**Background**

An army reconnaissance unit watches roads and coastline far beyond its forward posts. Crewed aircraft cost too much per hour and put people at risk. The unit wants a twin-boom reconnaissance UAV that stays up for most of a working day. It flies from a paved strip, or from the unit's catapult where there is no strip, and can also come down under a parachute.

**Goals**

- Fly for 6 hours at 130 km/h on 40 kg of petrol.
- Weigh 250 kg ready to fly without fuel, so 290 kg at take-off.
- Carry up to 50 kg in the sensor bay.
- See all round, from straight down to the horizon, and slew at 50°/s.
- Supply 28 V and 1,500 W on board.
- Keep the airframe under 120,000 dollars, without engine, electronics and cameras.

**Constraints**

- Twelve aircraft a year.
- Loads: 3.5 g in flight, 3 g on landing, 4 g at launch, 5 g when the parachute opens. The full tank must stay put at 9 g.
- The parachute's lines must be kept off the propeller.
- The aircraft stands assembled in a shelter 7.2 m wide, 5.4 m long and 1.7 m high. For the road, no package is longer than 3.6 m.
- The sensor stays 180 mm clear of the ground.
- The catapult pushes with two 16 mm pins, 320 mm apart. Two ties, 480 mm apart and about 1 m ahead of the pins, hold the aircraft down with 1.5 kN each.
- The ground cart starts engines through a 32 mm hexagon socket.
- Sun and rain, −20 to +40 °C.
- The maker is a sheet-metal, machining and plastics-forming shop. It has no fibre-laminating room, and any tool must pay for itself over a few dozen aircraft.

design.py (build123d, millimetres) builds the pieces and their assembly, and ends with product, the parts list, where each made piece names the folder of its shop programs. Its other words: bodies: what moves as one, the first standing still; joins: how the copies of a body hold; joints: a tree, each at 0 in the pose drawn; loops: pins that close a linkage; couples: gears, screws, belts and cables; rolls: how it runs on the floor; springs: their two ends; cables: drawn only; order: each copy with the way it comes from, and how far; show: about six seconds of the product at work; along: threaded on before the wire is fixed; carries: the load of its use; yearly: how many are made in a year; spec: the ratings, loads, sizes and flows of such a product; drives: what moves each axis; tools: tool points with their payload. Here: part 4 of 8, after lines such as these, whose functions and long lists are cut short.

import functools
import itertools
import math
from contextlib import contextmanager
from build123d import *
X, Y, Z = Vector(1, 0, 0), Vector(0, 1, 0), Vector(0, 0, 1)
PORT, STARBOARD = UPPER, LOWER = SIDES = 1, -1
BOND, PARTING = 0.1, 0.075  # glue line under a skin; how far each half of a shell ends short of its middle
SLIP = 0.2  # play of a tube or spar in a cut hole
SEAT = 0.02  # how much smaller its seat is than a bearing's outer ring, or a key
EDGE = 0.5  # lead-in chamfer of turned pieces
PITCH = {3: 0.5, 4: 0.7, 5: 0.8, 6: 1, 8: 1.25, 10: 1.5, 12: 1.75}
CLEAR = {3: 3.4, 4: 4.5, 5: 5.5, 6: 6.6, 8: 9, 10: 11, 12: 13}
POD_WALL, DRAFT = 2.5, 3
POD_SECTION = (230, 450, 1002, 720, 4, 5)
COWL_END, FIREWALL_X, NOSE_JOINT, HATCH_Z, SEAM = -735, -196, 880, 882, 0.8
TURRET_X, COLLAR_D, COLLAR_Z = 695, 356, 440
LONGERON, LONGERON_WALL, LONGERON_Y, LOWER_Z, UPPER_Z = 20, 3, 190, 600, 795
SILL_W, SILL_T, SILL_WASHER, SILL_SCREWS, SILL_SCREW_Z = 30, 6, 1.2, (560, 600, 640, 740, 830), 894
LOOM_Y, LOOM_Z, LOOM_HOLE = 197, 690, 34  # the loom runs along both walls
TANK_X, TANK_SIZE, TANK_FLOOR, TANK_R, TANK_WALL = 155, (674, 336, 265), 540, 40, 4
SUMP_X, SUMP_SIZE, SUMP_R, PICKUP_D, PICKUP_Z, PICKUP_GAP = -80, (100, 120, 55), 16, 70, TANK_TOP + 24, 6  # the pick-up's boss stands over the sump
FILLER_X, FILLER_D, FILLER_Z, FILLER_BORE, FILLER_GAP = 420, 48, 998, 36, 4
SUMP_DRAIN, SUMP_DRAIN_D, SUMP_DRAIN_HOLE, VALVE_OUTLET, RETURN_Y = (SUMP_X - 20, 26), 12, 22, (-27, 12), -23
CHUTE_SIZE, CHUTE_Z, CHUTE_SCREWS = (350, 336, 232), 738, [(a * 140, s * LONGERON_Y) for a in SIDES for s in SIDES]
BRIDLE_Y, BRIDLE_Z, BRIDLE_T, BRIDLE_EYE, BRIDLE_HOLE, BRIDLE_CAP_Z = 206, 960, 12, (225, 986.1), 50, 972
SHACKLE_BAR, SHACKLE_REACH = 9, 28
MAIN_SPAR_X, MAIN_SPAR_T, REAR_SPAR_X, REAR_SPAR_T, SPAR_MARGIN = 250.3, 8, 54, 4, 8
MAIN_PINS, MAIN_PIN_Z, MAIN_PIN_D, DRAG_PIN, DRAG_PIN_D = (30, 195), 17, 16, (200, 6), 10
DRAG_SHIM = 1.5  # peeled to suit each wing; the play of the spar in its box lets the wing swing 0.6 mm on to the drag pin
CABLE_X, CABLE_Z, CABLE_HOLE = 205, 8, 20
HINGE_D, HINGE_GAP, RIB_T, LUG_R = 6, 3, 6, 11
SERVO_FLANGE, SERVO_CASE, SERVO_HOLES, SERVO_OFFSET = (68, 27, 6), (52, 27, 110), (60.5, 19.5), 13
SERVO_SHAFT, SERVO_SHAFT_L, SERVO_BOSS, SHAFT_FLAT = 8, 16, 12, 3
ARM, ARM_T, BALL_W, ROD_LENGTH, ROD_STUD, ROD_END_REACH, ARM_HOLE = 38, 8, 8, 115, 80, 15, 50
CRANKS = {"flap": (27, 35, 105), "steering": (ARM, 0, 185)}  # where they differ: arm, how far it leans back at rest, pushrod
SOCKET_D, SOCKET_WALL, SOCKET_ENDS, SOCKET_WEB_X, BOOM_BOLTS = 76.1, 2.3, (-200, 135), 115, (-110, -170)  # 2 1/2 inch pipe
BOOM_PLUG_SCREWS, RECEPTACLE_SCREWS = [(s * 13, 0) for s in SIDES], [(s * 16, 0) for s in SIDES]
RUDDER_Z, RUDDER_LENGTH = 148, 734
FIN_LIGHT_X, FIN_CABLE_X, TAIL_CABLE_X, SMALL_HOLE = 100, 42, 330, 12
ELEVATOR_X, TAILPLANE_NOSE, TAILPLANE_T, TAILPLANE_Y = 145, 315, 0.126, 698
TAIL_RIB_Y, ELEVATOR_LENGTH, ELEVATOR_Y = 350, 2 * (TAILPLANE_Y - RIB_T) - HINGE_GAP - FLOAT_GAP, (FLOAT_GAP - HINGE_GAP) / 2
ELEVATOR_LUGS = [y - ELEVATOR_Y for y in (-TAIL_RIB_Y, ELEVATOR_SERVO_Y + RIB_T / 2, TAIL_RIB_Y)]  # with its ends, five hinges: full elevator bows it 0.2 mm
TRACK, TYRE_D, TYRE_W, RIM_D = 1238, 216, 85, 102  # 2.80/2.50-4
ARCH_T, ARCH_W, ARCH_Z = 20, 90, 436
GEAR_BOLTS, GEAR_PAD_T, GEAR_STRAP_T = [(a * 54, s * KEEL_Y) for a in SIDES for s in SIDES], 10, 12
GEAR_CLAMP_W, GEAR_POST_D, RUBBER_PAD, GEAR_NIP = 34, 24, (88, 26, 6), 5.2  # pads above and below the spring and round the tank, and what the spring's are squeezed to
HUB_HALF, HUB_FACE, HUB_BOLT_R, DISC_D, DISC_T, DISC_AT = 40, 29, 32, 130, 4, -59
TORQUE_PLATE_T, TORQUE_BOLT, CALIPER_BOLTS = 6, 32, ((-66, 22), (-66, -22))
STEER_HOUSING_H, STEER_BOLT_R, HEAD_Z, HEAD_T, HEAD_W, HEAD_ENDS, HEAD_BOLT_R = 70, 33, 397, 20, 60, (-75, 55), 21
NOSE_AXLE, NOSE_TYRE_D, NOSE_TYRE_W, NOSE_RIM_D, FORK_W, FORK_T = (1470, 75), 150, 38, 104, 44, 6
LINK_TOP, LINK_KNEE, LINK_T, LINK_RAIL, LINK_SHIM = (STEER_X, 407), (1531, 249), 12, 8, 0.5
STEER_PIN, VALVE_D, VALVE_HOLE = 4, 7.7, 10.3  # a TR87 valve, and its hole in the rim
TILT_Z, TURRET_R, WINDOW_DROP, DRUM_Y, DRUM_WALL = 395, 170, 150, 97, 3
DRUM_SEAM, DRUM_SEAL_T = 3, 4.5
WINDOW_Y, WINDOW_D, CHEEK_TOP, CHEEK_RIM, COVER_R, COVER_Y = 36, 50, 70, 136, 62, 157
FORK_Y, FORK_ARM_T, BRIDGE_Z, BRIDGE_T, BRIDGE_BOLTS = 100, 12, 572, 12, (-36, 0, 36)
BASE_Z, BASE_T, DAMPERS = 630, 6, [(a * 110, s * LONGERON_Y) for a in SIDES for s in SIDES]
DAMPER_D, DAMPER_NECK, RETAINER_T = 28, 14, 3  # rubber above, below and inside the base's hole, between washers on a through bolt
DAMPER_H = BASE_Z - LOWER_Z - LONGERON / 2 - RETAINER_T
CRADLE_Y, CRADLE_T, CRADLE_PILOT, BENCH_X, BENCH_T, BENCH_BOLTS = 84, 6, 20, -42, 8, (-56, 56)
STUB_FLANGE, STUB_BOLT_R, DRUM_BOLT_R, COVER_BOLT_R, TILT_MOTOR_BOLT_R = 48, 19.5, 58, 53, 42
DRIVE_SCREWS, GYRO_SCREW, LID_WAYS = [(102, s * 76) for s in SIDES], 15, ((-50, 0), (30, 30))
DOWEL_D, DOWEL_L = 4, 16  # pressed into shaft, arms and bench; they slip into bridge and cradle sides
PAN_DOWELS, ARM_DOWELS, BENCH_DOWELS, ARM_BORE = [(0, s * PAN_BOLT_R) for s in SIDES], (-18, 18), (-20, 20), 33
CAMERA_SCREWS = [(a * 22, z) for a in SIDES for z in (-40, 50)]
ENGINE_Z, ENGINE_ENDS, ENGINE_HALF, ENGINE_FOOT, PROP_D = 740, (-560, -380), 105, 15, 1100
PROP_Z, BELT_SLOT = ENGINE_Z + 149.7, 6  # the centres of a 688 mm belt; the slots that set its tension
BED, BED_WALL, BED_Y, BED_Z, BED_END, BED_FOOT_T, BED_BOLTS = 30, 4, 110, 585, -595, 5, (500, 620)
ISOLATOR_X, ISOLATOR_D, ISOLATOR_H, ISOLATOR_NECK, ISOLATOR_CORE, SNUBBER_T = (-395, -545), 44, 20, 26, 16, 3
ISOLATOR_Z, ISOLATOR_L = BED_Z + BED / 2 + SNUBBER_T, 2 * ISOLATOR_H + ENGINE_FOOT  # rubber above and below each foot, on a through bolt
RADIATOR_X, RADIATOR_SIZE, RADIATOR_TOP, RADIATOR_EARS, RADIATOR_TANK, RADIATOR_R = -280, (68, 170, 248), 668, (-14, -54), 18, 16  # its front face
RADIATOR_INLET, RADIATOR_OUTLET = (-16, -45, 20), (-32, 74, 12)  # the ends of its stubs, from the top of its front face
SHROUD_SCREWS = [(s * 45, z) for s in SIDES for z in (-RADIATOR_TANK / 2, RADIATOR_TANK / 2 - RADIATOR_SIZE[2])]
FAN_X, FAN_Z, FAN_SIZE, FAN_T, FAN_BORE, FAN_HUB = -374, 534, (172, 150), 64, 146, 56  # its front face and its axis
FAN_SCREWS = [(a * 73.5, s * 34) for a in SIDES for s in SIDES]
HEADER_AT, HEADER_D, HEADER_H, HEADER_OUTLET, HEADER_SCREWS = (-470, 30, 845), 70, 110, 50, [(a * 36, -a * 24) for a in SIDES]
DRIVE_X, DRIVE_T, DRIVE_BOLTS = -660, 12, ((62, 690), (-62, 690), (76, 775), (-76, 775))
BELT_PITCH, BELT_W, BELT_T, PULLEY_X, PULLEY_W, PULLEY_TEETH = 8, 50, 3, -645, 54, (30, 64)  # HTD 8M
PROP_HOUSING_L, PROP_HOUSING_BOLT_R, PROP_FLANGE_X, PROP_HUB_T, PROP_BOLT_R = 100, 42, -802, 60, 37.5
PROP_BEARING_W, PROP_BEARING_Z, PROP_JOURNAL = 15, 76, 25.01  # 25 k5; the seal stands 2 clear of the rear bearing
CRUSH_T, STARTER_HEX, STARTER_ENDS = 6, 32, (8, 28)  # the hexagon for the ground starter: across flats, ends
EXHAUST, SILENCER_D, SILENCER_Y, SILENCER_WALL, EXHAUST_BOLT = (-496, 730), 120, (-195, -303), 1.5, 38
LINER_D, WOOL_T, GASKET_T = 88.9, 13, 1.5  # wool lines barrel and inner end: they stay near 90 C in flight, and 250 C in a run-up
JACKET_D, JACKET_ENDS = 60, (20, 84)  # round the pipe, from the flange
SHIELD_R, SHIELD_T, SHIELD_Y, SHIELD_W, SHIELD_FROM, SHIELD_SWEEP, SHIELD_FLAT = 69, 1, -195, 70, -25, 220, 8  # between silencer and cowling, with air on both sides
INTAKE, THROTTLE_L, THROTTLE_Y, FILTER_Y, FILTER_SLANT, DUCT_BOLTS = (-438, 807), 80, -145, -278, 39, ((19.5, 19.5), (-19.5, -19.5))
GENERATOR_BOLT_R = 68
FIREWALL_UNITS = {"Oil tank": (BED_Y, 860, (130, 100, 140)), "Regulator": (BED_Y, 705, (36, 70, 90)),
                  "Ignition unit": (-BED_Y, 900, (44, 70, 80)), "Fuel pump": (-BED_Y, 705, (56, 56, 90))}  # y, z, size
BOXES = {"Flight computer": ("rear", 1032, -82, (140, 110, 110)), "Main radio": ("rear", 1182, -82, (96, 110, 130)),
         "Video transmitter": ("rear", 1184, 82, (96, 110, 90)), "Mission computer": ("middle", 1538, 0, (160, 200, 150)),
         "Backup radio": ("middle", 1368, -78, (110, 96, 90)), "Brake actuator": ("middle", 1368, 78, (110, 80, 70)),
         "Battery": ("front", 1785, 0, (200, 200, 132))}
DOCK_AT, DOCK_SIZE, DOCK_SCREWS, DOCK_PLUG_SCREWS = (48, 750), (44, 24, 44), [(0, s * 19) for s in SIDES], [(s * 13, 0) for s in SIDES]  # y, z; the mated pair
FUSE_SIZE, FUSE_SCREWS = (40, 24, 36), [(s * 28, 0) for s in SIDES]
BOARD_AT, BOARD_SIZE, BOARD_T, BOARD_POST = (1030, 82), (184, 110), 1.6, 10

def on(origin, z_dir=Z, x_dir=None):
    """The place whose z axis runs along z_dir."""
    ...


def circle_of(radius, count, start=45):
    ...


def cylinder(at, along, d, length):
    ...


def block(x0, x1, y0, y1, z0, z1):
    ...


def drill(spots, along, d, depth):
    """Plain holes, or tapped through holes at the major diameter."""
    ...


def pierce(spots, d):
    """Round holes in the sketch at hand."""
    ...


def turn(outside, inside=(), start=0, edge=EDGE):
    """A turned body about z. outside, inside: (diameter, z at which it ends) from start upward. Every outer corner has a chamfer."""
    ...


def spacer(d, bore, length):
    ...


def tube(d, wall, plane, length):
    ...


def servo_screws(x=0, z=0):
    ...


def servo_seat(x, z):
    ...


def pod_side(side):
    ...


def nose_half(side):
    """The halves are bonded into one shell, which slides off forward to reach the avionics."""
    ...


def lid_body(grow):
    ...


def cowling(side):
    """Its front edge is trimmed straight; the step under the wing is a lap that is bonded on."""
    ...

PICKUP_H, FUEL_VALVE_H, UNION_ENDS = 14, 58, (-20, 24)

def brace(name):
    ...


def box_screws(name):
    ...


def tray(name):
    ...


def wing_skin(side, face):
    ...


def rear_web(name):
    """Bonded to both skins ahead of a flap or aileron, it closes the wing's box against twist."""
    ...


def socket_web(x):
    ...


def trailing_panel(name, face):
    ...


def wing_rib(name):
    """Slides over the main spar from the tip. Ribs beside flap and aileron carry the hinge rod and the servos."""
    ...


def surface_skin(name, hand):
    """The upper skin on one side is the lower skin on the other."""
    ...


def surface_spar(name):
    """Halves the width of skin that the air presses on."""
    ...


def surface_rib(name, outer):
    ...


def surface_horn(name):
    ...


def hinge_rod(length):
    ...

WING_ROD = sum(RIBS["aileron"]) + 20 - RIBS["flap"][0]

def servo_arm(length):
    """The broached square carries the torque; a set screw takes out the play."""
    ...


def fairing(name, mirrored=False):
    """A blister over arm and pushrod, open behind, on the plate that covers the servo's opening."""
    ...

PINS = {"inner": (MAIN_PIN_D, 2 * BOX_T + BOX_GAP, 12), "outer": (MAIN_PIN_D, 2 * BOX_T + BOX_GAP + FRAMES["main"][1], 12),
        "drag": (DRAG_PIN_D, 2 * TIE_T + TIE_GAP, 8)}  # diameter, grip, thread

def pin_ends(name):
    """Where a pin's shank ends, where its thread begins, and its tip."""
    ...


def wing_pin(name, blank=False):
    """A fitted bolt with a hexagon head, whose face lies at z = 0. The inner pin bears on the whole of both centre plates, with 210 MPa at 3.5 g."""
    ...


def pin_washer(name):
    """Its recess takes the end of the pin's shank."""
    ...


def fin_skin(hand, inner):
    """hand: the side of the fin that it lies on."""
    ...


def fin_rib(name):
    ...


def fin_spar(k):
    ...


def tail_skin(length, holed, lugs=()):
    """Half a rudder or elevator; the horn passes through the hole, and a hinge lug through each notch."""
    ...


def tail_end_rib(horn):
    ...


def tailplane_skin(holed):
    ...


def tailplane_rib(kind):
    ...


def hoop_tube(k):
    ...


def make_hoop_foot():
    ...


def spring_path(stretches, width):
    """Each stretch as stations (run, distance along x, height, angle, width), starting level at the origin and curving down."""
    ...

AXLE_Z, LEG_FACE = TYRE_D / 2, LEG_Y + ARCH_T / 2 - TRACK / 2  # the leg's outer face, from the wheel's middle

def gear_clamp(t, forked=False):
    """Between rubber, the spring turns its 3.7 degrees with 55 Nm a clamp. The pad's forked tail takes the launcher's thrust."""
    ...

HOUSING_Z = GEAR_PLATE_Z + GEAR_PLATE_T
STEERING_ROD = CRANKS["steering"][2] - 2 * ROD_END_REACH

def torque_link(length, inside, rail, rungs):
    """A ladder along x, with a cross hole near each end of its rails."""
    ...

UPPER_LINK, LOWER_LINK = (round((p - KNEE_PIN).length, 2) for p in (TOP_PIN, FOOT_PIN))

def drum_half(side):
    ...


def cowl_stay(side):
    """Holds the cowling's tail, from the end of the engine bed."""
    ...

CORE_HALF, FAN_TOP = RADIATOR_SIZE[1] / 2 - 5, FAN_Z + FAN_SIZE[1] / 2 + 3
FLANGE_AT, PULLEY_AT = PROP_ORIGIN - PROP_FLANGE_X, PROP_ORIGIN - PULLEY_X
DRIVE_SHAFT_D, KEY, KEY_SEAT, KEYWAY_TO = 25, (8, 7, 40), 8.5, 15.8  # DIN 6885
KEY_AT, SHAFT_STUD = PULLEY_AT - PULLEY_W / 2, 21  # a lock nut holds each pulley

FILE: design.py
PROP_SEATS = (DRIVE_SHAFT_D - SEAT, -1), (PROP_JOURNAL, PROP_BEARING_Z + PROP_BEARING_W)  # diameter and end of the pulley's seat, and of the bearings'


def make_propeller_shaft(unground=False):
    """z runs aft from the housing's front face; the inner rings are pressed on. Six M8 on a 75 mm circle hold the propeller."""
    face, seats = PULLEY_AT - PULLEY_W, [(DRIVE_SHAFT_D + 0.2, PROP_SEATS[1][1])] if unground else PROP_SEATS
    with BuildPart() as part:
        turn([(12, face - 2.5), (9.5, face + 1), *seats, (30, FLANGE_AT - 12), (96, FLANGE_AT), (29.9, FLANGE_AT + 15)], start=face - SHAFT_STUD)
        drill([(x, y, FLANGE_AT - 12) for x, y in circle_of(PROP_BOLT_R, 6, 0)], Z, 8.4, 12)
        with BuildSketch(Plane.YZ.offset(KEY_SEAT)):
            with Locations((0, KEY_AT)):
                SlotOverall(KEY[2], KEY[0] - SEAT, rotation=90)
        extrude(amount=6, mode=Mode.SUBTRACT)
    return part.part


def pulley_radius(teeth):
    return round(teeth * BELT_PITCH / math.tau - 0.69, 2)


GROOVE_R, GROOVE_DEPTH, GROOVE_TIP, PULLEY_WINDOW = 2.65, 3.6, 0.9, 40  # HTD 8M


def pulley(teeth):
    """A stock pulley: round-bottomed grooves whose mouths flare on tip radii, and a bore with a keyway."""
    radius, flank, mouth = pulley_radius(teeth), GROOVE_R - GROOVE_DEPTH, GROOVE_R + GROOVE_TIP
    with BuildSketch() as groove:
        with BuildLine():
            RadiusArc((flank + GROOVE_TIP, -mouth), (flank, -GROOVE_R), -GROOVE_TIP)
            ThreePointArc((flank, -GROOVE_R), (-GROOVE_DEPTH, 0), (flank, GROOVE_R))
            RadiusArc((flank, GROOVE_R), (flank + GROOVE_TIP, mouth), -GROOVE_TIP)
            Polyline((flank + GROOVE_TIP, mouth), (1, mouth), (1, -mouth), (flank + GROOVE_TIP, -mouth))
        make_face()
    with BuildPart() as part:
        with BuildSketch():
            Circle(radius)
            with PolarLocations(radius, teeth):
                add(groove.sketch, mode=Mode.SUBTRACT)
            pierce([(0, 0)], DRIVE_SHAFT_D)
            Rectangle(KEYWAY_TO, KEY[0], align=(Align.MIN, Align.CENTER), mode=Mode.SUBTRACT)
            if radius > 75:
                pierce(circle_of(48, 6, 30), PULLEY_WINDOW)
        extrude(amount=PULLEY_W)
    return part.part


def make_belt_guide():
    with BuildPart() as part:
        with BuildSketch():
            Circle(43)
            pierce([(0, 0)], 25.3)
            with Locations((8, 0)):
                Rectangle(16.4, KEY[0] + 0.4, mode=Mode.SUBTRACT)
        extrude(amount=2)
    return part.part


def make_pulley_spacer():
    return spacer(32, 25.2, -PULLEY_AT)


def make_propeller_bearing_spacer():
    return spacer(32, 25.2, PROP_BEARING_Z - PROP_BEARING_W)


def make_crush_plate(blank=False):
    """Its hexagon takes the 32 mm socket of the ground cart's starter, 2 kW and 60 Nm, whose freewheel lets go when the engine fires."""
    with BuildPart() as part:
        turn([(100, CRUSH_T), (STARTER_HEX + 4, STARTER_ENDS[1])], [(20, STARTER_ENDS[1])], edge=1)
        drill([(x, y, 0) for x, y in circle_of(PROP_BOLT_R, 6, 0)], Z, CLEAR[8], CRUSH_T)
        if not blank:
            with BuildSketch(Plane.XY.offset(STARTER_ENDS[0])):
                Circle(STARTER_HEX)
                RegularPolygon(STARTER_HEX / 2, 6, major_radius=False, mode=Mode.SUBTRACT)
            extrude(amount=STARTER_ENDS[1], mode=Mode.SUBTRACT)
    return part.part


EXHAUST_PIPE, TAILPIPE_D, TAILPIPE_WALL, EXHAUST_FLANGE_T = 40, 32, 2, 6
TAILPIPE_INSIDE, TAILPIPE_RUNS, TAILPIPE_R = 36, (6, 26), 48


def exhaust_plate(t):
    with BuildPart() as part:
        with BuildSketch():
            Circle(28)
            with Locations(*[(0, a * EXHAUST_BOLT) for a in SIDES]):
                Circle(11)
            make_hull()
            pierce([(0, 0)], EXHAUST_PIPE + SLIP)
            pierce([(0, a * EXHAUST_BOLT) for a in SIDES], CLEAR[8])
        extrude(amount=t)
    return part.part


def make_exhaust_pipe():
    """Runs on into the silencer, where the gas leaves by cross holes too."""
    length = -SILENCER_Y[0] - ENGINE_HALF - GASKET_T + WOOL_T + 42
    with BuildPart() as part:
        tube(EXHAUST_PIPE, SILENCER_WALL, Plane.XY, length)
        drill([(-30, 0, length - z) for z in (12, 30)], X, 12, 60)
    return part.part


def silencer_tube(d, wall=SILENCER_WALL, short=0):
    with BuildPart() as part:
        tube(d, wall, Plane.XY, SILENCER_Y[0] - SILENCER_Y[1] - short)
    return part.part


def silencer_end(d, pipe, tabs=()):
    """The tabs, at so many degrees, carry the heat shield."""
    with BuildPart() as part:
        with BuildSketch():
            Circle(d / 2 - 0.5)
            for angle in tabs:
                with Locations(Rot(0, 0, angle)):
                    Rectangle(SHIELD_R - SHIELD_T / 2 - 0.3, 10, align=(Align.MIN, Align.CENTER))
            pierce([(0, 0)], pipe + SLIP)
        extrude(amount=SILENCER_WALL)
    return part.part


SHIELD = ((SHIELD_FLAT, 0, SHIELD_W), (SHIELD_R, SHIELD_SWEEP, SHIELD_W), (SHIELD_FLAT, 0, SHIELD_W))


def make_heat_shield():
    """Bright sheet, rolled; it starts level at the origin and curves down."""
    _, arc, tail = ([(x, z) for _, x, z, _, _ in stations] for stations in spring_path(SHIELD, SHIELD_W))
    with BuildPart() as part:
        with BuildLine(Plane.XZ) as path:
            Line((0, 0), arc[0])
            ThreePointArc(arc[0], arc[4], arc[8])
            Line(*tail)
        with BuildSketch(Plane.YZ):
            Rectangle(SHIELD_W, SHIELD_T)
        sweep(path=path.line)
    return part.part


def make_tailpipe():
    with BuildPart() as part:
        with BuildLine(Plane.XZ) as path:
            FilletPolyline((0, -TAILPIPE_INSIDE), (0, TAILPIPE_RUNS[0] + TAILPIPE_R), (TAILPIPE_R + TAILPIPE_RUNS[1], TAILPIPE_RUNS[0] + TAILPIPE_R), radius=TAILPIPE_R)
        with BuildSketch(Plane.XY.offset(-TAILPIPE_INSIDE)):
            Circle(TAILPIPE_D / 2)
            Circle(TAILPIPE_D / 2 - TAILPIPE_WALL, mode=Mode.SUBTRACT)
        sweep(path=path.line)
    return part.part


DUCT_START, DUCT_D, DUCT_WALL, DUCT_R, DUCT_L, DUCT_FLANGE_T = -ENGINE_HALF - THROTTLE_L, 45, 2, 68, 150, 6
DUCT_WAY = Vector(math.cos(math.radians(FILTER_SLANT)), 0, -math.sin(math.radians(FILTER_SLANT)))


def make_intake_flange():
    with BuildPart() as part:
        with BuildSketch(Plane.XZ):
            Circle(DUCT_D / 2 + 5)
            with Locations(*DUCT_BOLTS):
                Circle(7)
            make_hull()
            pierce(DUCT_BOLTS, CLEAR[5])
            pierce([(0, 0)], DUCT_D + SLIP)
        extrude(amount=DUCT_FLANGE_T)
    return part.part


def make_intake_duct():
    """Metal, since it passes the silencer; welded inside its flange. The origin lies in the throttle's mouth."""
    corner = Vector(0, FILTER_Y - DUCT_START, 0)
    with BuildPart() as part:
        with BuildLine() as path:
            FilletPolyline((0, -DUCT_FLANGE_T / 2, 0), corner, corner + DUCT_WAY * DUCT_L, radius=DUCT_R)
        with BuildSketch(Plane.XZ.offset(DUCT_FLANGE_T / 2)):
            Circle(DUCT_D / 2)
            Circle(DUCT_D / 2 - DUCT_WALL, mode=Mode.SUBTRACT)
        sweep(path=path.line)
    return part.part


THROTTLE_POSTS, THROTTLE_POST_H = [(0, s * 23) for s in SIDES], 32


def make_throttle_plate():
    with BuildPart() as part:
        with BuildSketch():
            with Locations((SERVO_OFFSET, 0)):
                RectangleRounded(74, 60, 8)
            servo_seat(0, 0)
            pierce(THROTTLE_POSTS, CLEAR[5])
        extrude(amount=RIB_T)
    return part.part


def make_throttle_post():
    return spacer(11, CLEAR[5], THROTTLE_POST_H)


def make_throttle_coupling():
    """Joins the servo's shaft to the throttle's spindle, with a set screw on the flat of each."""
    with BuildPart() as part:
        turn([(22, THROTTLE_POST_H - 2)], [(SERVO_SHAFT + 0.02, THROTTLE_POST_H - 2)])
        drill([(0, 0, z) for z in (5, THROTTLE_POST_H - 7)], X, 4, 12)
    return part.part


def thread(d, start, along, length, male=False, pitch=None):
    return {"male": male, "d": d, "pitch": pitch or PITCH[d], "from": [*Vector(start)], "to": [*(Vector(start) + along * length)]}


def pin_thread(name):
    _, relief, tip = pin_ends(name)
    return thread(PINS[name][2], (0, 0, relief), -Z, relief - tip, True)


AXLE_THREADS = [thread(12, (0, 0, LEG_FACE - ARCH_T - 2.5), -Z, 16.5, True), thread(12, (0, 0, HUB_FACE + 2.5), Z, 16.5, True)]
ROD_THREADS = [thread(4, (0, 0, 0), -Z, 20, True), thread(4, (0, 0, -STEERING_ROD), Z, 20, True)]
SHAFT_THREADS = [thread(12, (0, 0, PULLEY_AT - PULLEY_W - 2.5), -Z, SHAFT_STUD - 2.5, True)]
SPINDLE_THREADS = [thread(12, (0, 0, HOUSING_Z + STEER_HOUSING_H + 2.5), Z, 16.5, True)]


# ======================================================================== Standard parts

SOCKET_HEAD = {3: (5.5, 2.5), 4: (7, 3), 5: (8.5, 4), 6: (10, 5), 8: (13, 6), 10: (16, 8)}  # head, key
NUT = {4: (7, 2.9, 5), 5: (8, 4.7, 6.2), 6: (10, 5.2, 7), 8: (13, 6.8, 9.2), 10: (16, 8.4, 11.4), 12: (18, 10.8, 14.4), 16: (24, 0, 0)}  # across flats, hexagon, height
WASHERS = {8: (16, 8.4, 1.6), 12: (24, 13, 2.5)}  # outside, bore, thickness
BEARINGS = {"6003": (17, 35, 10, 22.8), "32005": (25, 47, 15, 33), "6205": (25, 52, 15, 33.6),
            "6805": (25, 37, 7, 28.8), "SX011814": (70, 90, 10, 76.4)}  # bore, outside, width, inner ring


def hexagon(across, z0, z1, mode=Mode.ADD):
    with BuildSketch(Plane.XY.offset(z0)) as section:
        RegularPolygon(across / 2, 6, major_radius=False)
    extrude(section.sketch, z1 - z0, mode=mode)


def cap_screw(d, length):
    head, key = SOCKET_HEAD[d]
    with BuildPart() as part:
        turn([(d, 0), (head, d)], start=-length, edge=0.1 * d)
        hexagon(key, 0.45 * d, d, Mode.SUBTRACT)
    return part.part


def button_screw(d, length):
    with BuildPart() as part:
        with BuildSketch(Plane.XZ):
            Polygon(*[(r * d, z * d) for r, z in ((0, 0.55), (0, 0), (0.95, 0), (0.95, 0.08), (0.8, 0.3), (0.4, 0.55))], align=None)
        revolve(axis=Axis.Z)
        add(cylinder((0, 0, 0), -Z, d, length))
        hexagon(0.625 * d, 0.22 * d, d, Mode.SUBTRACT)
    return part.part


def hexagon_bolt(d, length):
    with BuildPart() as part:
        hexagon(NUT[d][0], 0, 0.66 * d)
        add(cylinder((0, 0, 0), -Z, d, length))
    return part.part


def set_screw(d, length):
    with BuildPart() as part:
        turn([(d, 0)], start=-length, edge=0.4)
        hexagon(d / 2, -2, 0, Mode.SUBTRACT)
    return part.part


def threaded_rod(d, length):
    with BuildPart() as part:
        turn([(d, 0)], start=-length, edge=0.4)
    return part.part


def lock_nut(d):
    across, body, height = NUT[d]
    with BuildPart() as part:
        hexagon(across, 0, body)
        add(cylinder((0, 0, 0), Z, 0.88 * across, height))
        drill([(0, 0, 0)], Z, d, height)
    return part.part


def thin_nut(d):
    with BuildPart() as part:
        hexagon(NUT[d][0], 0, d / 2)
        drill([(0, 0, 0)], Z, d, d)
    return part.part


def ring(outside, bore, length, start=0):
    with BuildPart() as part:
        tube(outside, (outside - bore) / 2 if bore else 0, Plane.XY.offset(start), length)
    return part.part


def bearing_inner(name):
    bore, _, width, split_d = BEARINGS[name]
    return stepped([(split_d, width)], [(bore, width)], edge=0.3)


def bearing_outer(name):
    """With its balls or rollers and its shields, which stand back from the faces."""
    _, outside, width, split_d = BEARINGS[name]
    rim = outside - (split_d - BEARINGS[name][0])
    with BuildPart() as part:
        turn([(outside, width)], [(rim, 0.3), (split_d + 0.1, width - 0.3), (rim, width)], edge=0.3)
    return part.part


def stepped(outside, inside=(), start=0, edge=EDGE):
    with BuildPart() as part:
        turn(outside, inside, start, edge)
    return part.part


# ======================================================================== Bought units

def make_servo():
    """The origin lies on the flange, where the shaft leaves; the nine-pin plug is at the far end."""
    (length, width, flange), (case, _, depth) = SERVO_FLANGE, SERVO_CASE
    with BuildPart() as part:
        add(block(SERVO_OFFSET - length / 2, SERVO_OFFSET + length / 2, -width / 2, width / 2, -flange, 0))
        add(block(SERVO_OFFSET - case / 2, SERVO_OFFSET + case / 2, -width / 2, width / 2, 6 - depth, 0))
        add(block(SERVO_OFFSET - 8, SERVO_OFFSET + 22, -6, 6, -depth, 0))
        add(cylinder((0, 0, 0), Z, SERVO_BOSS, 1))
        add([block(x - 3, x + 3, -width, width, z, z + 2) for x in (SERVO_OFFSET - case / 2, SERVO_OFFSET + case / 2) for z in range(-80, -40, 8)], mode=Mode.SUBTRACT)
        drill([(x, y, 0) for x, y in servo_screws()], -Z, 4.8, flange)
        drill([(0, 0, 1)], -Z, SERVO_SHAFT + 0.06, 21)
    return part.part


def make_servo_shaft():
    with BuildPart() as part:
        turn([(SERVO_SHAFT, SERVO_SHAFT_L)], start=-20)
        add([Rot(0, 0, 90 * k) * block(SHAFT_FLAT, 5, -5, 5, 6, SERVO_SHAFT_L) for k in range(4)], mode=Mode.SUBTRACT)
    return part.part


def make_rod_end():
    """The ball's axis is z; the shank runs along x."""
    with BuildPart() as part:
        Cylinder(7, 6)
        add(cylinder((5, 0, 0), X, 6, 20))
        add(cylinder((14, 0, 0), X, 7.4, 11))
        Sphere(5.03, mode=Mode.SUBTRACT)
        drill([(25, 0, 0)], -X, 4, 15)
    return part.part


def make_rod_end_ball():
    with BuildPart() as part:
        Sphere(5)
        Cylinder(3.3, BALL_W)
        Box(12, 12, BALL_W, mode=Mode.INTERSECT)
        Cylinder(2.02, 12, mode=Mode.SUBTRACT)
    return part.part


def make_main_tyre():
    bead, half = RIM_D / 2 - 1.2, HUB_HALF - 4  # stretched on to the rim
    side = [(RIM_D / 2 + 7.2, half), (70, 41), (82, TYRE_W / 2), (97, 35), (105.5, 18)]
    with BuildPart() as part:
        with BuildSketch(Plane.XZ):
            with BuildLine():
                Spline(*side, (TYRE_D / 2, 0), *[(r, -z) for r, z in side[::-1]])
                Polyline(side[0], (bead, half), (bead, -half), (side[0][0], -half))
            make_face()
        revolve(axis=Axis.Z)
        with BuildLine(Plane.YZ) as stem:  # the inner tube's bent valve
            FilletPolyline((-RIM_D / 2, 0), (1 - HUB_BOLT_R, 0), (1 - HUB_BOLT_R, HUB_HALF), radius=7)
        with BuildSketch(Plane.XZ.offset(RIM_D / 2)):
            Circle(VALVE_D / 2)
        sweep(path=stem.line)
    return part.part


def make_nose_tyre():
    with BuildPart() as part:
        tube(NOSE_TYRE_D, (NOSE_TYRE_D - NOSE_RIM_D - 0.1) / 2, Plane.XY.offset(-NOSE_TYRE_W / 2), NOSE_TYRE_W)
        fillet(part.edges().filter_by(GeomType.CIRCLE).group_by(SortBy.RADIUS)[-1], 15)
    return part.part


CALIPER_FACE = LEG_FACE + TORQUE_PLATE_T


def make_brake_caliper():
    with BuildPart() as part:
        with BuildSketch(Plane.XY.offset(CALIPER_FACE)):
            with Locations((-65, 0)):
                RectangleRounded(34, 64, 10)
        extrude(amount=DISC_AT + 10 - CALIPER_FACE)
        drill([(0, 0, DISC_AT - 0.4)], Z, DISC_D + 3, DISC_T + 0.8)
        drill([(x, y, CALIPER_FACE) for x, y in CALIPER_BOLTS], Z, 6, 16)
    return part.part


COOLANT_IN = (ENGINE_ENDS[1], RADIATOR_OUTLET[1], RADIATOR_TOP + RADIATOR_OUTLET[2])  # behind the radiator's outlet


def make_engine():
    """Single-rotor Wankel engine, liquid cooled; the origin lies on its shaft's axis, at x = 0 of the aircraft."""
    rear, front = ENGINE_ENDS
    foot, (pad_x, pad_y, pad_z) = ISOLATOR_Z + ISOLATOR_H - ENGINE_Z, HEADER_AT
    trochoid = [(88 * math.cos(a) + 9 * math.cos(3 * a), 88 * math.sin(a) + 9 * math.sin(3 * a)) for a in (math.tau * k / 24 for k in range(24))]
    with BuildPart() as part:
        with BuildSketch(Plane.YZ.offset(rear)):
            RectangleRounded(184, 150, 24)
        extrude(amount=22)
        add(cylinder((rear, 0, 0), X, 150, front - rear))
        add([cylinder((x, 0, 0), X, 176, 4) for x in (*range(rear + 28, rear + 50, 9), *range(front - 44, front - 6, 9))])
        add(cylinder((front - 8, 0, 0), X, 160, 8))
        with BuildSketch(Plane.YZ.offset(rear + 50)):
            with BuildLine():
                Spline(*[(v, u) for u, v in trochoid], periodic=True)
            make_face()
        extrude(amount=80)
        add([block(x - 22, x + 22, -BED_Y - 22, BED_Y + 22, foot, foot + ENGINE_FOOT) for x in ISOLATOR_X])
        add([block(x - 12, x + 12, -50, 50, foot, -50) for x in ISOLATOR_X])
        add(block(EXHAUST[0] - 28, EXHAUST[0] + 28, -ENGINE_HALF, 0, EXHAUST[1] - ENGINE_Z - 50, EXHAUST[1] - ENGINE_Z + 50))
        add(block(INTAKE[0] - 30, INTAKE[0] + 30, -ENGINE_HALF, 0, INTAKE[1] - ENGINE_Z - 30, INTAKE[1] - ENGINE_Z + 30))
        add([cylinder((rear + 90, 60, z), Y, 16, 66) for z in (-22, 22)])  # plugs
        add([block(pad_x - 45, pad_x + 45, pad_y - 33, pad_y + 33, 50, pad_z - ENGINE_Z), cylinder((*COOLANT_IN[:2], COOLANT_IN[2] - ENGINE_Z), -X, 20, 90)])  # coolant
        drill([(pad_x, pad_y, pad_z - ENGINE_Z)], -Z, 16, 20)
        drill([(pad_x + x, pad_y + y, pad_z - ENGINE_Z) for x, y in HEADER_SCREWS], -Z, 6, 17)
        drill([(x, s * BED_Y, foot) for x in ISOLATOR_X for s in SIDES], Z, ISOLATOR_NECK + 0.1, ENGINE_FOOT)
        drill([(rear, 0, 0)], X, 34.1, front - rear)
        drill([(rear, y, z - ENGINE_Z) for y, z in DRIVE_BOLTS], X, 8, 20)
        drill([(front, y, z) for y, z in circle_of(GENERATOR_BOLT_R, 4)], -X, 6, 16)
        drill([(EXHAUST[0], -ENGINE_HALF, EXHAUST[1] - ENGINE_Z + a * EXHAUST_BOLT) for a in SIDES], Y, 8, 21)
        drill([(INTAKE[0] + x, -ENGINE_HALF, INTAKE[1] - ENGINE_Z - z) for x, z in DUCT_BOLTS], Y, 5, 14)
        drill([(x, -ENGINE_HALF, z - ENGINE_Z) for x, z in (EXHAUST, INTAKE)], Y, 36, 30)
    return part.part


ENGINE_SHOULDER = ENGINE_ENDS[0] - PULLEY_X - PULLEY_W - 2
ENGINE_SHAFT_END = ENGINE_ENDS[0] - PULLEY_X - 1


def make_engine_shaft():
    """z runs aft from the engine's rear face; the key is part of it."""
    front = ENGINE_ENDS[0] - ENGINE_ENDS[1] + 1
    with BuildPart() as part:
        turn([(34, ENGINE_SHOULDER), (24.98, ENGINE_SHAFT_END), (12, ENGINE_SHAFT_END + 1 + SHAFT_STUD)], start=front)
        add(block(-7, 7, -7, 7, front - 25, front))
        add(block(0, 15.5, 0.01 - KEY[0] / 2, KEY[0] / 2 - 0.01, ENGINE_SHOULDER + 8, ENGINE_SHOULDER + 8 + KEY[2]))
    return part.part


def make_generator():
    with BuildPart() as part:
        turn([(152, 6), (120, 62), (70, 70)], edge=2)
        drill([(x, y, 0) for x, y in circle_of(GENERATOR_BOLT_R, 4)], Z, CLEAR[6], 6)
        drill([(0, 0, 0)], Z, 30.1, 40)
    return part.part


def make_generator_shaft():
    with BuildPart() as part:
        turn([(30, 40)], start=-1)
        add(block(-7.02, 7.02, -7.02, 7.02, -1, 26), mode=Mode.SUBTRACT)
    return part.part


def make_throttle_body():
    """The origin lies on the spindle, which runs along x."""
    half = THROTTLE_L / 2
    with BuildPart() as part:
        with BuildSketch(Plane.XZ):
            RectangleRounded(60, 60, 6)
            pierce([(0, 0)], 36)
            pierce([(x, -z) for x, z in DUCT_BOLTS], CLEAR[5])
        extrude(amount=half, both=True)
        drill([(x, -half, -z) for x, z in DUCT_BOLTS], Y, 9.5, 12)
        drill([(x, -half, z) for x, z in DUCT_BOLTS], Y, 5, 16)
        drill([(30, y, 0) for _, y in THROTTLE_POSTS], -X, 5, 10)
        drill([(-28, 0, 0)], X, SERVO_SHAFT + 0.06, 60)
    return part.part


def make_throttle_spindle():
    with BuildPart() as part:
        add(cylinder((-28, 0, 0), X, SERVO_SHAFT, 72))
        add(cylinder((0, -0.6, 0), Y, 34, 1.2))
        add(block(31, 44, -5, 5, SHAFT_FLAT, 5), mode=Mode.SUBTRACT)
    return part.part


def make_air_filter():
    with BuildPart() as part:
        turn([(54, 22), (86, 142)], [(DUCT_D, 18), (DUCT_D - 6, 130), (0, 142)], edge=5)
        with BuildSketch(Plane.XY.offset(6)):  # its hose clip, and the clip's worm
            Circle(28)
            Circle(25, mode=Mode.SUBTRACT)
        extrude(amount=10)
        add(cylinder((-10, 31, 11), X, 8, 20))
    return part.part


RADIATOR, FAN = Pos(RADIATOR_X, 0, RADIATOR_TOP), on((FAN_X, 0, FAN_Z), -X, Y)
RADIATOR_EAR_Z = BED_Z + BED / 2 - RADIATOR_TOP


def make_radiator():
    """Stands between the engine beds; the origin lies at the top of its front face. The coolant runs down one side of the core and up the other."""
    (deep, wide, high), (outlet_x, outlet_y, outlet_z) = RADIATOR_SIZE, RADIATOR_OUTLET
    with BuildPart() as part:
        with BuildSketch(Plane.YZ):
            with Locations((0, -high / 2)):
                RectangleRounded(wide, high, RADIATOR_R)
        extrude(amount=-deep)
        add([block(-deep, 0, -CORE_HALF, CORE_HALF, fin, fin + 10) for fin in range(RADIATOR_TANK - high + 3, -RADIATOR_TANK - 10, 13)], mode=Mode.SUBTRACT)
        add([cylinder((*RADIATOR_INLET[:2], 0), Z, 20, RADIATOR_INLET[2]), cylinder(RADIATOR_OUTLET, X, 20, -outlet_x), block(-16, 0, outlet_y - 8, outlet_y + 8, -12, outlet_z)])
        for ear in RADIATOR_EARS:
            tab = block(ear - 12, ear + 12, wide / 2, BED_Y + 12, RADIATOR_EAR_Z, RADIATOR_EAR_Z + 3)
            add([tab, tab.mirror(Plane.XZ)])
        drill([(ear, s * BED_Y, RADIATOR_EAR_Z) for ear in RADIATOR_EARS for s in SIDES], Z, CLEAR[4], 3)
        for x, way in ((0, -X), (-deep, X)):
            drill([(x, *at) for at in SHROUD_SCREWS], way, 4, 10)
    return part.part


def make_cooling_fan():
    """On the ground it draws 0.38 kg a second, which leaves 58 K warmer and takes the 22 kW of full power; in flight the scoop helps it. It blows along z."""
    with BuildPart() as part:
        with BuildSketch():
            Circle(FAN_SIZE[0] / 2)
            Rectangle(*FAN_SIZE, mode=Mode.INTERSECT)
            pierce([(0, 0)], FAN_BORE)
            Circle(FAN_HUB / 2)
            with PolarLocations((FAN_BORE + FAN_HUB) / 4, 7):
                Rectangle((FAN_BORE - FAN_HUB) / 2 + 1, 3)
        extrude(amount=FAN_T)
        for z, way in ((0, Z), (FAN_T, -Z)):
            drill([(*at, z) for at in FAN_SCREWS], way, 4, 10)
    return part.part


def make_header_tank():
    """On the engine's outlet, the highest point of the circuit: it is filled and bled here, and its air takes up the coolant's growth."""
    with BuildPart() as part:
        turn([(HEADER_D, HEADER_H), (44, HEADER_H + 14)], edge=3)
        with BuildSketch():
            SlotCenterPoint((0, 0), HEADER_SCREWS[0], 18)
            pierce(HEADER_SCREWS, CLEAR[6])
        extrude(amount=5)
        add(cylinder((0, 0, HEADER_OUTLET), X, 20, HEADER_D / 2 + 22))
    return part.part


def make_belt():
    with BuildPart() as part:
        for grow, mode in ((BELT_T, Mode.ADD), (0, Mode.SUBTRACT)):
            (r0, r1), span = (pulley_radius(n) + grow for n in PULLEY_TEETH), PROP_Z - ENGINE_Z
            sin = (r1 - r0) / span
            cos = math.sqrt(1 - sin * sin)
            with BuildSketch():
                Circle(r0)
                with Locations((span, 0)):
                    Circle(r1)
                Polygon((-r0 * sin, -r0 * cos), (span - r1 * sin, -r1 * cos), (span - r1 * sin, r1 * cos), (-r0 * sin, r0 * cos), align=None)
            extrude(amount=BELT_W / 2, both=True, mode=mode)
    return part.part


def make_key():
    with BuildPart() as part:
        with BuildSketch():
            SlotOverall(KEY[2], KEY[0])
        extrude(amount=KEY[1])
    return part.part


BLADE = ((40, 76, 50, 30), (110, 84, 32, 38), (200, 104, 20, 34), (320, 100, 13, 25), (440, 78, 9, 19), (520, 52, 5, 16), (PROP_D / 2, 26, 3, 15))  # radius, chord, thickness, pitch angle


def make_propeller():
    with BuildPart() as part:
        Cylinder(56, PROP_HUB_T, align=(Align.CENTER, Align.CENTER, Align.MIN))
        blade = Solid.make_loft([Pos(0, r, PROP_HUB_T / 2) * Rot(0, angle * (r > 50), 0) * Wire.make_ellipse(chord / 2, thick / 2, Plane.XZ) for r, chord, thick, angle in BLADE])
        add([blade, Rot(0, 0, 180) * blade])
        drill([(0, 0, 0)], Z, 30, PROP_HUB_T)
        drill([(x, y, 0) for x, y in circle_of(PROP_BOLT_R, 6, 0)], Z, 8.4, PROP_HUB_T)
    return part.part


def equipment(size, screws, d):
    """A box on its foot plate, with a round plug on top."""
    xs, ys = zip(*screws)
    with BuildPart() as part:
        with BuildSketch():
            RectangleRounded(max(size[0], 2 * max(xs) + 12), max(size[1], 2 * max(ys) + 12), 4)
            pierce(screws, CLEAR[d])
        extrude(amount=3)
        with BuildSketch():
            RectangleRounded(*size[:2], 5)
        extrude(amount=size[2] - 12)
        add(cylinder((0, 0, 0), Z, 22, size[2]))
    return part.part


def avionics_box(name):
    _, x, y, size = BOXES[name]
    return equipment(size, [(a - x, b - y) for a, b in box_screws(name)], 4)


def firewall_unit(name):
    deep, wide, high = FIREWALL_UNITS[name][2]
    return equipment((high, wide, deep), [(a * (high / 2 + 8), 0) for a in SIDES], 4)


def make_standoff():
    with BuildPart() as part:
        hexagon(5.5, 0, BOARD_POST)
        add(cylinder((0, 0, 0), -Z, 3, 5))
        drill([(0, 0, BOARD_POST)], -Z, 3, 7)
    return part.part


def make_boom_plug():
    with BuildPart() as part:
        turn([(16, 0), (34, 3), (16, 18)], start=-12, edge=1)
        drill([(*at, 0) for at in BOOM_PLUG_SCREWS], Z, CLEAR[3], 3)
    return part.part


def make_boom_receptacle():
    with BuildPart() as part:
        turn([(22, 0), (40, 3), (22, 12)], [(16.2, 3), (0, 12)], -9)
        drill([(*at, 0) for at in RECEPTACLE_SCREWS], Z, CLEAR[3], 3)
    return part.part

def make_dock_socket():
    width, height, _ = DOCK_SIZE
    with BuildPart() as part:
        add(block(-width / 2, width / 2, -height - 1, height + 1, 0, 3))
        add(block(-width / 2, width / 2, -height / 2, height / 2, 0, 20))
        add(cylinder((0, 0, 0), -Z, 26, 14))
        add(block(4 - width / 2, width / 2 - 4, 4 - height / 2, height / 2 - 4, 10, 20), mode=Mode.SUBTRACT)
        drill([(*at, 0) for at in DOCK_SCREWS], Z, CLEAR[4], 3)
    return part.part


def make_dock_plug():
    width, height, length = DOCK_SIZE
    with BuildPart() as part:
        add(block(-width / 2, width / 2, -height / 2, height / 2, 21, length))
        add(block(4.2 - width / 2, width / 2 - 4.2, 4.2 - height / 2, height / 2 - 4.2, 11, 21))
        chamfer(part.edges().group_by(Axis.Z)[0], 2)
        drill([(*at, length) for at in DOCK_PLUG_SCREWS], -Z, 4, 10)
    return part.part


def make_parachute():
    """Hangs by its flanges on the upper longerons; the origin lies on the ground under it."""
    flange = UPPER_Z + LONGERON / 2
    with BuildPart() as part:
        with Locations((0, 0, CHUTE_Z)):
            Box(*CHUTE_SIZE, align=(Align.CENTER, Align.CENTER, Align.MIN))
        fillet(part.edges().filter_by(lambda e: e.center().Z > CHUTE_Z + 1), 45)
        add(block(-155, 155, -LONGERON_Y - LONGERON / 2, LONGERON_Y + LONGERON / 2, flange, flange + 3))
        add((Pos(-TURRET_X, 0, 0) * lid_body(-POD_WALL - BOND)) & block(-125, 125, -118, 118, HATCH_Z + 40, 1100))
        drill([(x, y, flange) for x, y in CHUTE_SCREWS], Z, CLEAR[6], 3)
    return part.part


def make_bridle_shackle():
    """Its bolt runs along y; the bow lies forward."""
    half = (BRIDLE_T + SHACKLE_BAR) / 2
    with BuildPart() as part:
        with BuildLine() as bow:
            Line((0, -half), (SHACKLE_REACH, -half))
            ThreePointArc((SHACKLE_REACH, -half), (SHACKLE_REACH + half, 0), (SHACKLE_REACH, half))
            Line((SHACKLE_REACH, half), (0, half))
        with BuildSketch(Plane.YZ):
            with Locations((-half, 0)):
                Circle(SHACKLE_BAR / 2 - 0.2)
        sweep(path=bow.line)
        add([cylinder((0, s * BRIDLE_T / 2, 0), s * Y, 22, SHACKLE_BAR) for s in SIDES])
        drill([(0, -20, 0)], Y, 10.2, 40)
    return part.part


def make_drum_seal():
    """Stuck on the port half's rim; the starboard half squeezes it by a third."""
    with BuildPart() as part:
        with BuildSketch(Plane.XZ):
            for inset, mode in ((1, Mode.ADD), (7, Mode.SUBTRACT)):
                add(Circle(TURRET_R - inset, mode=Mode.PRIVATE) & Pos(0, 200 - WINDOW_DROP + inset - 0.6) * Face.make_rect(400, 400), mode=mode)
        extrude(amount=DRUM_SEAL_T)
    return part.part


def cable_bush(hole, length):
    """Lines a cut hole; its flange stands on z = 0."""
    return stepped([(round(1.025 * hole, 1), 0), (hole + 4, 1.5)], [(hole - 2, 1.5)], -length, 0.3)


def rubber_pad(t, length, width):
    with BuildPart() as part:
        Box(length, width, t, align=(Align.CENTER, Align.CENTER, Align.MIN))
    return part.part


def lamp(d, height, stem, length):
    """A dome on a stem, which points to -z."""
    with BuildPart() as part:
        turn([(stem, 0), (d, 4), (d - 6, height)], start=-length, edge=0.2)
        add(Solid.make_sphere(d / 2 - 3.4, Plane.XY.offset(height), angle1=0))
    return part.part


def camera(length):
    """Screwed to the bench by its back; the lens looks down."""
    with BuildPart() as part:
        add(block(0, 92, -34, 34, -84, length - 84))
        add(cylinder((-BENCH_X, 0, 0), -Z, WINDOW_D - 2, WINDOW_DROP - 14))
        drill([(0, y, z) for y, z in CAMERA_SCREWS], X, 4, 10)
    return part.part


def make_gyro():
    return equipment((16, 30, 24), [(a * GYRO_SCREW, 0) for a in SIDES], 3)


def make_slip_ring():
    """z = 0 is the top of the lid."""
    with BuildPart() as part:
        turn([(22, 0), (44, 3), (22, 28)], [(12.1, 20), (0, 28)], start=-13)
        drill([(x, y, 0) for x, y in circle_of(17.5, 3, 0)], Z, CLEAR[3], 3)
    return part.part


def make_pan_read_head():
    with BuildPart() as part:
        add(block(33, 49, -14, 14, -12.5, 0))
        drill([(44, s * 9, 0) for s in SIDES], -Z, 3, 9)
    return part.part


def make_tilt_read_head():
    with BuildPart() as part:
        turn([(ARM_BORE - 0.03, 0), (92, 3), (60, 14)], [(27, 2), (41, 14)], start=-3)
        drill([(x, y, 0) for x, y in circle_of(TILT_MOTOR_BOLT_R, 4, 0)], Z, CLEAR[4], 3)
    return part.part


def make_panel_antenna():
    with BuildPart() as part:
        add(block(-100, 100, -80, 80, -4, 0))
    return part.part


# ======================================================================== The members of each family of pieces
def make_port_side():
    return pod_side(PORT)


def make_starboard_side():
    return pod_side(STARBOARD)


def make_port_nose_half():
    return nose_half(PORT)


def make_starboard_nose_half():
    return nose_half(STARBOARD)


def make_port_cowling():
    return cowling(PORT)


def make_starboard_cowling():
    return cowling(STARBOARD)


def make_port_upper_wing_skin():
    return wing_skin(PORT, UPPER)


def make_port_lower_wing_skin():
    return wing_skin(PORT, LOWER)


def make_starboard_upper_wing_skin():
    return wing_skin(STARBOARD, UPPER)


def make_starboard_lower_wing_skin():
    return wing_skin(STARBOARD, LOWER)


def make_flap_skin_a():
    return surface_skin("flap", PORT)


def make_flap_skin_b():
    return surface_skin("flap", STARBOARD)


def make_aileron_skin_a():
    return surface_skin("aileron", PORT)


def make_aileron_skin_b():
    return surface_skin("aileron", STARBOARD)


def make_port_fin_inner_skin():
    return fin_skin(STARBOARD, True)


def make_port_fin_outer_skin():
    return fin_skin(PORT, False)


def make_starboard_fin_inner_skin():
    return fin_skin(PORT, True)


def make_starboard_fin_outer_skin():
    return fin_skin(STARBOARD, False)


def make_rudder_skin():
    return tail_skin(RUDDER_LENGTH, False)


def make_rudder_horn_skin():
    return tail_skin(RUDDER_LENGTH, True)


def make_elevator_skin():
    return tail_skin(ELEVATOR_LENGTH, False, ELEVATOR_LUGS)


def make_elevator_horn_skin():
    return tail_skin(ELEVATOR_LENGTH, True, ELEVATOR_LUGS)


def make_upper_tailplane_skin():
    return tailplane_skin(False)


def make_lower_tailplane_skin():
    return tailplane_skin(True)


def make_upper_root_panel():
    return trailing_panel("root", UPPER)


def make_lower_root_panel():
    return trailing_panel("root", LOWER)


def make_upper_tip_panel():
    return trailing_panel("tip", UPPER)


def make_lower_tip_panel():
    return trailing_panel("tip", LOWER)


def make_engine_brace():
    return brace("engine")


def make_wing_brace():
    return brace("wing")


def make_tank_brace():
    return brace("tank")


def make_bay_brace():
    return brace("bay")


def make_nose_brace():
    return brace("nose")


def make_rear_tray():
    return tray("rear")


def make_middle_tray():
    return tray("middle")


def make_front_tray():
    return tray("front")


def make_flap_web():
    return rear_web("flap")


def make_aileron_web():
    return rear_web("aileron")


def make_rear_socket_web():
    return socket_web(REAR_SPAR_X)


def make_front_socket_web():
    return socket_web(REAR_SPAR_X + SOCKET_WEB_X)


def make_root_rib():
    return wing_rib("root")


def make_boom_rib():
    return wing_rib("boom")


def make_flap_rib():
    return wing_rib("flap")


def make_first_rib():
    return wing_rib("first")


def make_second_rib():
    return wing_rib("second")


def make_third_rib():
    return wing_rib("third")


def make_fourth_rib():
    return wing_rib("fourth")


def make_fifth_rib():
    return wing_rib("fifth")


def make_sixth_rib():
    return wing_rib("sixth")


def make_hinge_rib():
    return wing_rib("hinge")


def make_aileron_rib():
    return wing_rib("aileron")


def make_tip_rib():
    return wing_rib("tip")


def make_flap_inner_rib():
    return surface_rib("flap", False)


def make_flap_outer_rib():
    return surface_rib("flap", True)


def make_aileron_inner_rib():
    return surface_rib("aileron", False)


def make_aileron_outer_rib():
    return surface_rib("aileron", True)


def make_flap_horn():
    return surface_horn("flap")


def make_servo_arm():
    return servo_arm(ARM)


def make_flap_arm():
    return servo_arm(CRANKS["flap"][0])


def make_aileron_horn():
    return surface_horn("aileron")


def make_flap_spar():
    return surface_spar("flap")


def make_aileron_spar():
    return surface_spar("aileron")


def make_wing_hinge_rod():
    return hinge_rod(WING_ROD)


def make_rudder_hinge_rod():
    return hinge_rod(RUDDER_LENGTH + 2 * (HINGE_GAP + RIB_T))


def make_elevator_hinge_rod():
    return hinge_rod(2 * TAILPLANE_Y)


def make_port_flap_fairing():
    return fairing("flap")


def make_starboard_flap_fairing():
    return fairing("flap", mirrored=True)


def make_port_aileron_fairing():
    return fairing("aileron")


def make_starboard_aileron_fairing():
    return fairing("aileron", mirrored=True)


def make_port_rudder_fairing():
    return fairing("rudder", mirrored=True)


def make_starboard_rudder_fairing():
    return fairing("rudder")


def make_elevator_fairing():
    return fairing("elevator")


def make_inner_wing_pin():
    return wing_pin("inner")


def make_outer_wing_pin():
    return wing_pin("outer")


def make_drag_wing_pin():
    return wing_pin("drag")


def make_main_pin_washer():
    return pin_washer("inner")


def make_drag_pin_washer():
    return pin_washer("drag")


def make_fin_bottom_rib():
    return fin_rib("bottom")


def make_fin_servo_rib():
    return fin_rib("servo")


def make_fin_middle_rib():
    return fin_rib("middle")


def make_fin_top_rib():
    return fin_rib("top")


def make_rear_fin_spar():
    return fin_spar(0)


def make_main_fin_spar():
    return fin_spar(1)


def make_tail_end_rib():
    return tail_end_rib(False)


def make_tail_horn():
    return tail_end_rib(True)


def make_tailplane_rib():
    return tailplane_rib("plain")


def make_tailplane_servo_rib():
    return tailplane_rib("servo")


def make_tailplane_end_rib():
    return tailplane_rib("end")


def make_guard_leg():
    return hoop_tube(0)


def make_guard_shoulder():
    return hoop_tube(1)


def make_guard_top_bar():
    return hoop_tube(2)


def make_guard_foot():
    return make_hoop_foot()


def make_gear_pad():
    return gear_clamp(GEAR_PAD_T, forked=True)


def make_gear_strap():
    return gear_clamp(GEAR_STRAP_T)


def make_spindle_washer():
    return ring(32, 12.5, 4)


def make_upper_link():
    return torque_link(UPPER_LINK, HEAD_W + 2 * LINK_SHIM, LINK_RAIL, (22, 62))


def make_lower_link():
    return torque_link(LOWER_LINK, FORK_W + 2 * LINK_SHIM, (HEAD_W - FORK_W) / 2 - LINK_SHIM, (22, 56))


def make_port_drum_half():
    return drum_half(PORT)


def make_starboard_drum_half():
    return drum_half(STARBOARD)


def make_port_cowl_stay():
    return cowl_stay(PORT)


def make_starboard_cowl_stay():
    return cowl_stay(STARBOARD)


def make_engine_pulley():
    return pulley(PULLEY_TEETH[0])


def make_propeller_pulley():
    return pulley(PULLEY_TEETH[1])


def make_guide_washer():
    """Holds the engine's pulley, and guides the belt."""
    return ring(86, CLEAR[12], 4)


def make_exhaust_flange():
    return exhaust_plate(EXHAUST_FLANGE_T)


def make_silencer_shell():
    return silencer_tube(SILENCER_D)


def make_silencer_liner():
    return silencer_tube(LINER_D, short=WOOL_T + SILENCER_WALL)


def make_silencer_inlet_end():
    return silencer_end(SILENCER_D, EXHAUST_PIPE, [SHIELD_FROM - SHIELD_SWEEP * k for k in (0.1, 0.5, 0.9)])


def make_liner_end():
    return silencer_end(LINER_D, EXHAUST_PIPE)


def make_silencer_outlet_end():
    return silencer_end(SILENCER_D, TAILPIPE_D)


def make_flap_servo():
    return make_servo()


def make_flap_servo_shaft():
    return make_servo_shaft()


def make_anchor_nut():
    return stepped([(25, 0.8), (6, 5)], [(3, 5)], edge=0.2)


def make_link_shim():
    return ring(12, 6.2, LINK_SHIM)


def make_drag_shim():
    return ring(26, DRAG_PIN_D + SLIP, DRAG_SHIM)


def make_exhaust_gasket():
    return exhaust_plate(GASKET_T)


def make_silencer_wool():
    return silencer_tube(LINER_D + 2 * WOOL_T + 0.6, WOOL_T)


def make_end_wool():
    return ring(LINER_D, EXHAUST_PIPE + SLIP, WOOL_T)


def make_pipe_jacket():
    return ring(JACKET_D, EXHAUST_PIPE + 0.1, JACKET_ENDS[1] - JACKET_ENDS[0])


def make_dowel_pin():
    return stepped([(STEER_PIN, 40)], edge=0.4)


def make_turret_dowel():
    return stepped([(DOWEL_D, DOWEL_L)], edge=0.4)


def make_lip_seal():
    return stepped([(52, 7)], [(30.05, 7)])


def make_engine_isolator():
    """The lower half, with its neck and the steel core that the bolt draws down on."""
    return stepped([(ISOLATOR_D, ISOLATOR_H), (ISOLATOR_NECK, ISOLATOR_H + ENGINE_FOOT), (ISOLATOR_CORE, ISOLATOR_L)], [(10.5, ISOLATOR_L)])


def make_rebound_ring():
    """The propeller's thrust lifts the rear feet against it, so no rubber is ever pulled."""
    return stepped([(ISOLATOR_D, ISOLATOR_H)], [(ISOLATOR_CORE + 0.1, ISOLATOR_H)])


def make_turret_damper():
    """Two meet, core on core, in each hole of the base, and stop it after 2.5. A launch moves the turret under 2 at the collar, where it has 7."""
    return stepped([(DAMPER_D, DAMPER_H), (DAMPER_NECK, DAMPER_H + BASE_T / 2)], [(6.4, DAMPER_H + BASE_T / 2)], edge=0.3)


def make_tilt_seal():
    """Stuck on the drum. Its sleeve closes the ring between the drum's half and the tilt shaft's flange; its lip runs on the fork's arm, and keeps spray off the bearing."""
    lip = FORK_Y - DRUM_Y + 0.3
    return stepped([(STUB_FLANGE + 2.2, 0), (64, 2), (60, lip)], [(STUB_FLANGE - 0.4, 2), (58, lip)], -6, 0.2)


def make_shaft_gland():
    """Closes the tilt shaft's bore round its cable."""
    return stepped([(13.3, 0), (17, 2)], [(3, 2)], -10, 0.3)


def make_desiccant():
    return rubber_pad(14, 60, 24)


def make_oil_tank():
    """1.4 litres can be drawn; metered at 1:50, the 55 litres of fuel take 1.1. x points up."""
    deep, _, high = FIREWALL_UNITS["Oil tank"][2]
    with BuildPart() as part:
        add(firewall_unit("Oil tank"))
        add(cylinder((0, 0, deep / 2), X, 30, high / 2 + 10))
    return part.part


def make_regulator():
    return firewall_unit("Regulator")


def make_ignition_unit():
    return firewall_unit("Ignition unit")


def make_fuel_pump():
    return firewall_unit("Fuel pump")


def make_flight_computer():
    return avionics_box("Flight computer")


def make_main_radio():
    return avionics_box("Main radio")


def make_video_transmitter():
    return avionics_box("Video transmitter")


def make_mission_computer():
    return avionics_box("Mission computer")


def make_backup_radio():
    return avionics_box("Backup radio")


def make_brake_actuator():
    return avionics_box("Brake actuator")


def make_battery():
    return avionics_box("Battery")


def make_battery_fuse():
    return equipment(FUSE_SIZE, FUSE_SCREWS, 4)


def make_rubber_pad():
    length, width, t = RUBBER_PAD
    return rubber_pad(t, length, width)


def make_loom_bush():
    return cable_bush(LOOM_HOLE, 10)


def make_wing_cable_bush():
    return cable_bush(CABLE_HOLE, RIB_T)


def make_small_cable_bush():
    return cable_bush(SMALL_HOLE, RIB_T)


def make_sill_washer():
    return ring(10, 4.3, SILL_WASHER)


def make_filler_cap():
    return stepped([(FILLER_BORE + 1, 0), (FILLER_D - 2, 8)], start=-14, edge=1.5)


def make_filler_seal():
    """The hatch squeezes it, so that spilt fuel stays outside."""
    return ring(FILLER_D + 22, FILLER_D - 0.6, 12, -9.5)


def make_fuel_pickup():
    """Its strainer lies just above the sump's floor."""
    tip = TANK_FLOOR - SUMP_SIZE[2] + TANK_WALL + PICKUP_GAP - PICKUP_Z
    with BuildPart() as part:
        turn([(22, tip + 12), (8, -12), (FILLER_BORE + 1, 0), (62, PICKUP_H)], start=tip)
        drill([(0, 0, PICKUP_H)], -Z, 12, 12)
    return part.part


def make_fuel_valve():
    """Screwed into the pick-up, on the tank's side of the firewall. Its spring shuts it when the ignition loses its supply."""
    with BuildPart() as part:
        turn([(12, 0), (30, 24), (26, FUEL_VALVE_H)], start=-10)
        add(cylinder((0, 0, VALVE_OUTLET[1]), -X, 8, -VALVE_OUTLET[0]))
    return part.part


def make_sump_drain():
    """z points down from the sump's floor; a sampling cup, pushed up through the belly, opens it."""
    length = TANK_FLOOR - SUMP_SIZE[2] - POD_SECTION[1] - 2
    return stepped([(SUMP_DRAIN_D + 0.3, 0), (SUMP_DRAIN_HOLE - 2, length)], [(5, length)], -TANK_WALL, 0.3)
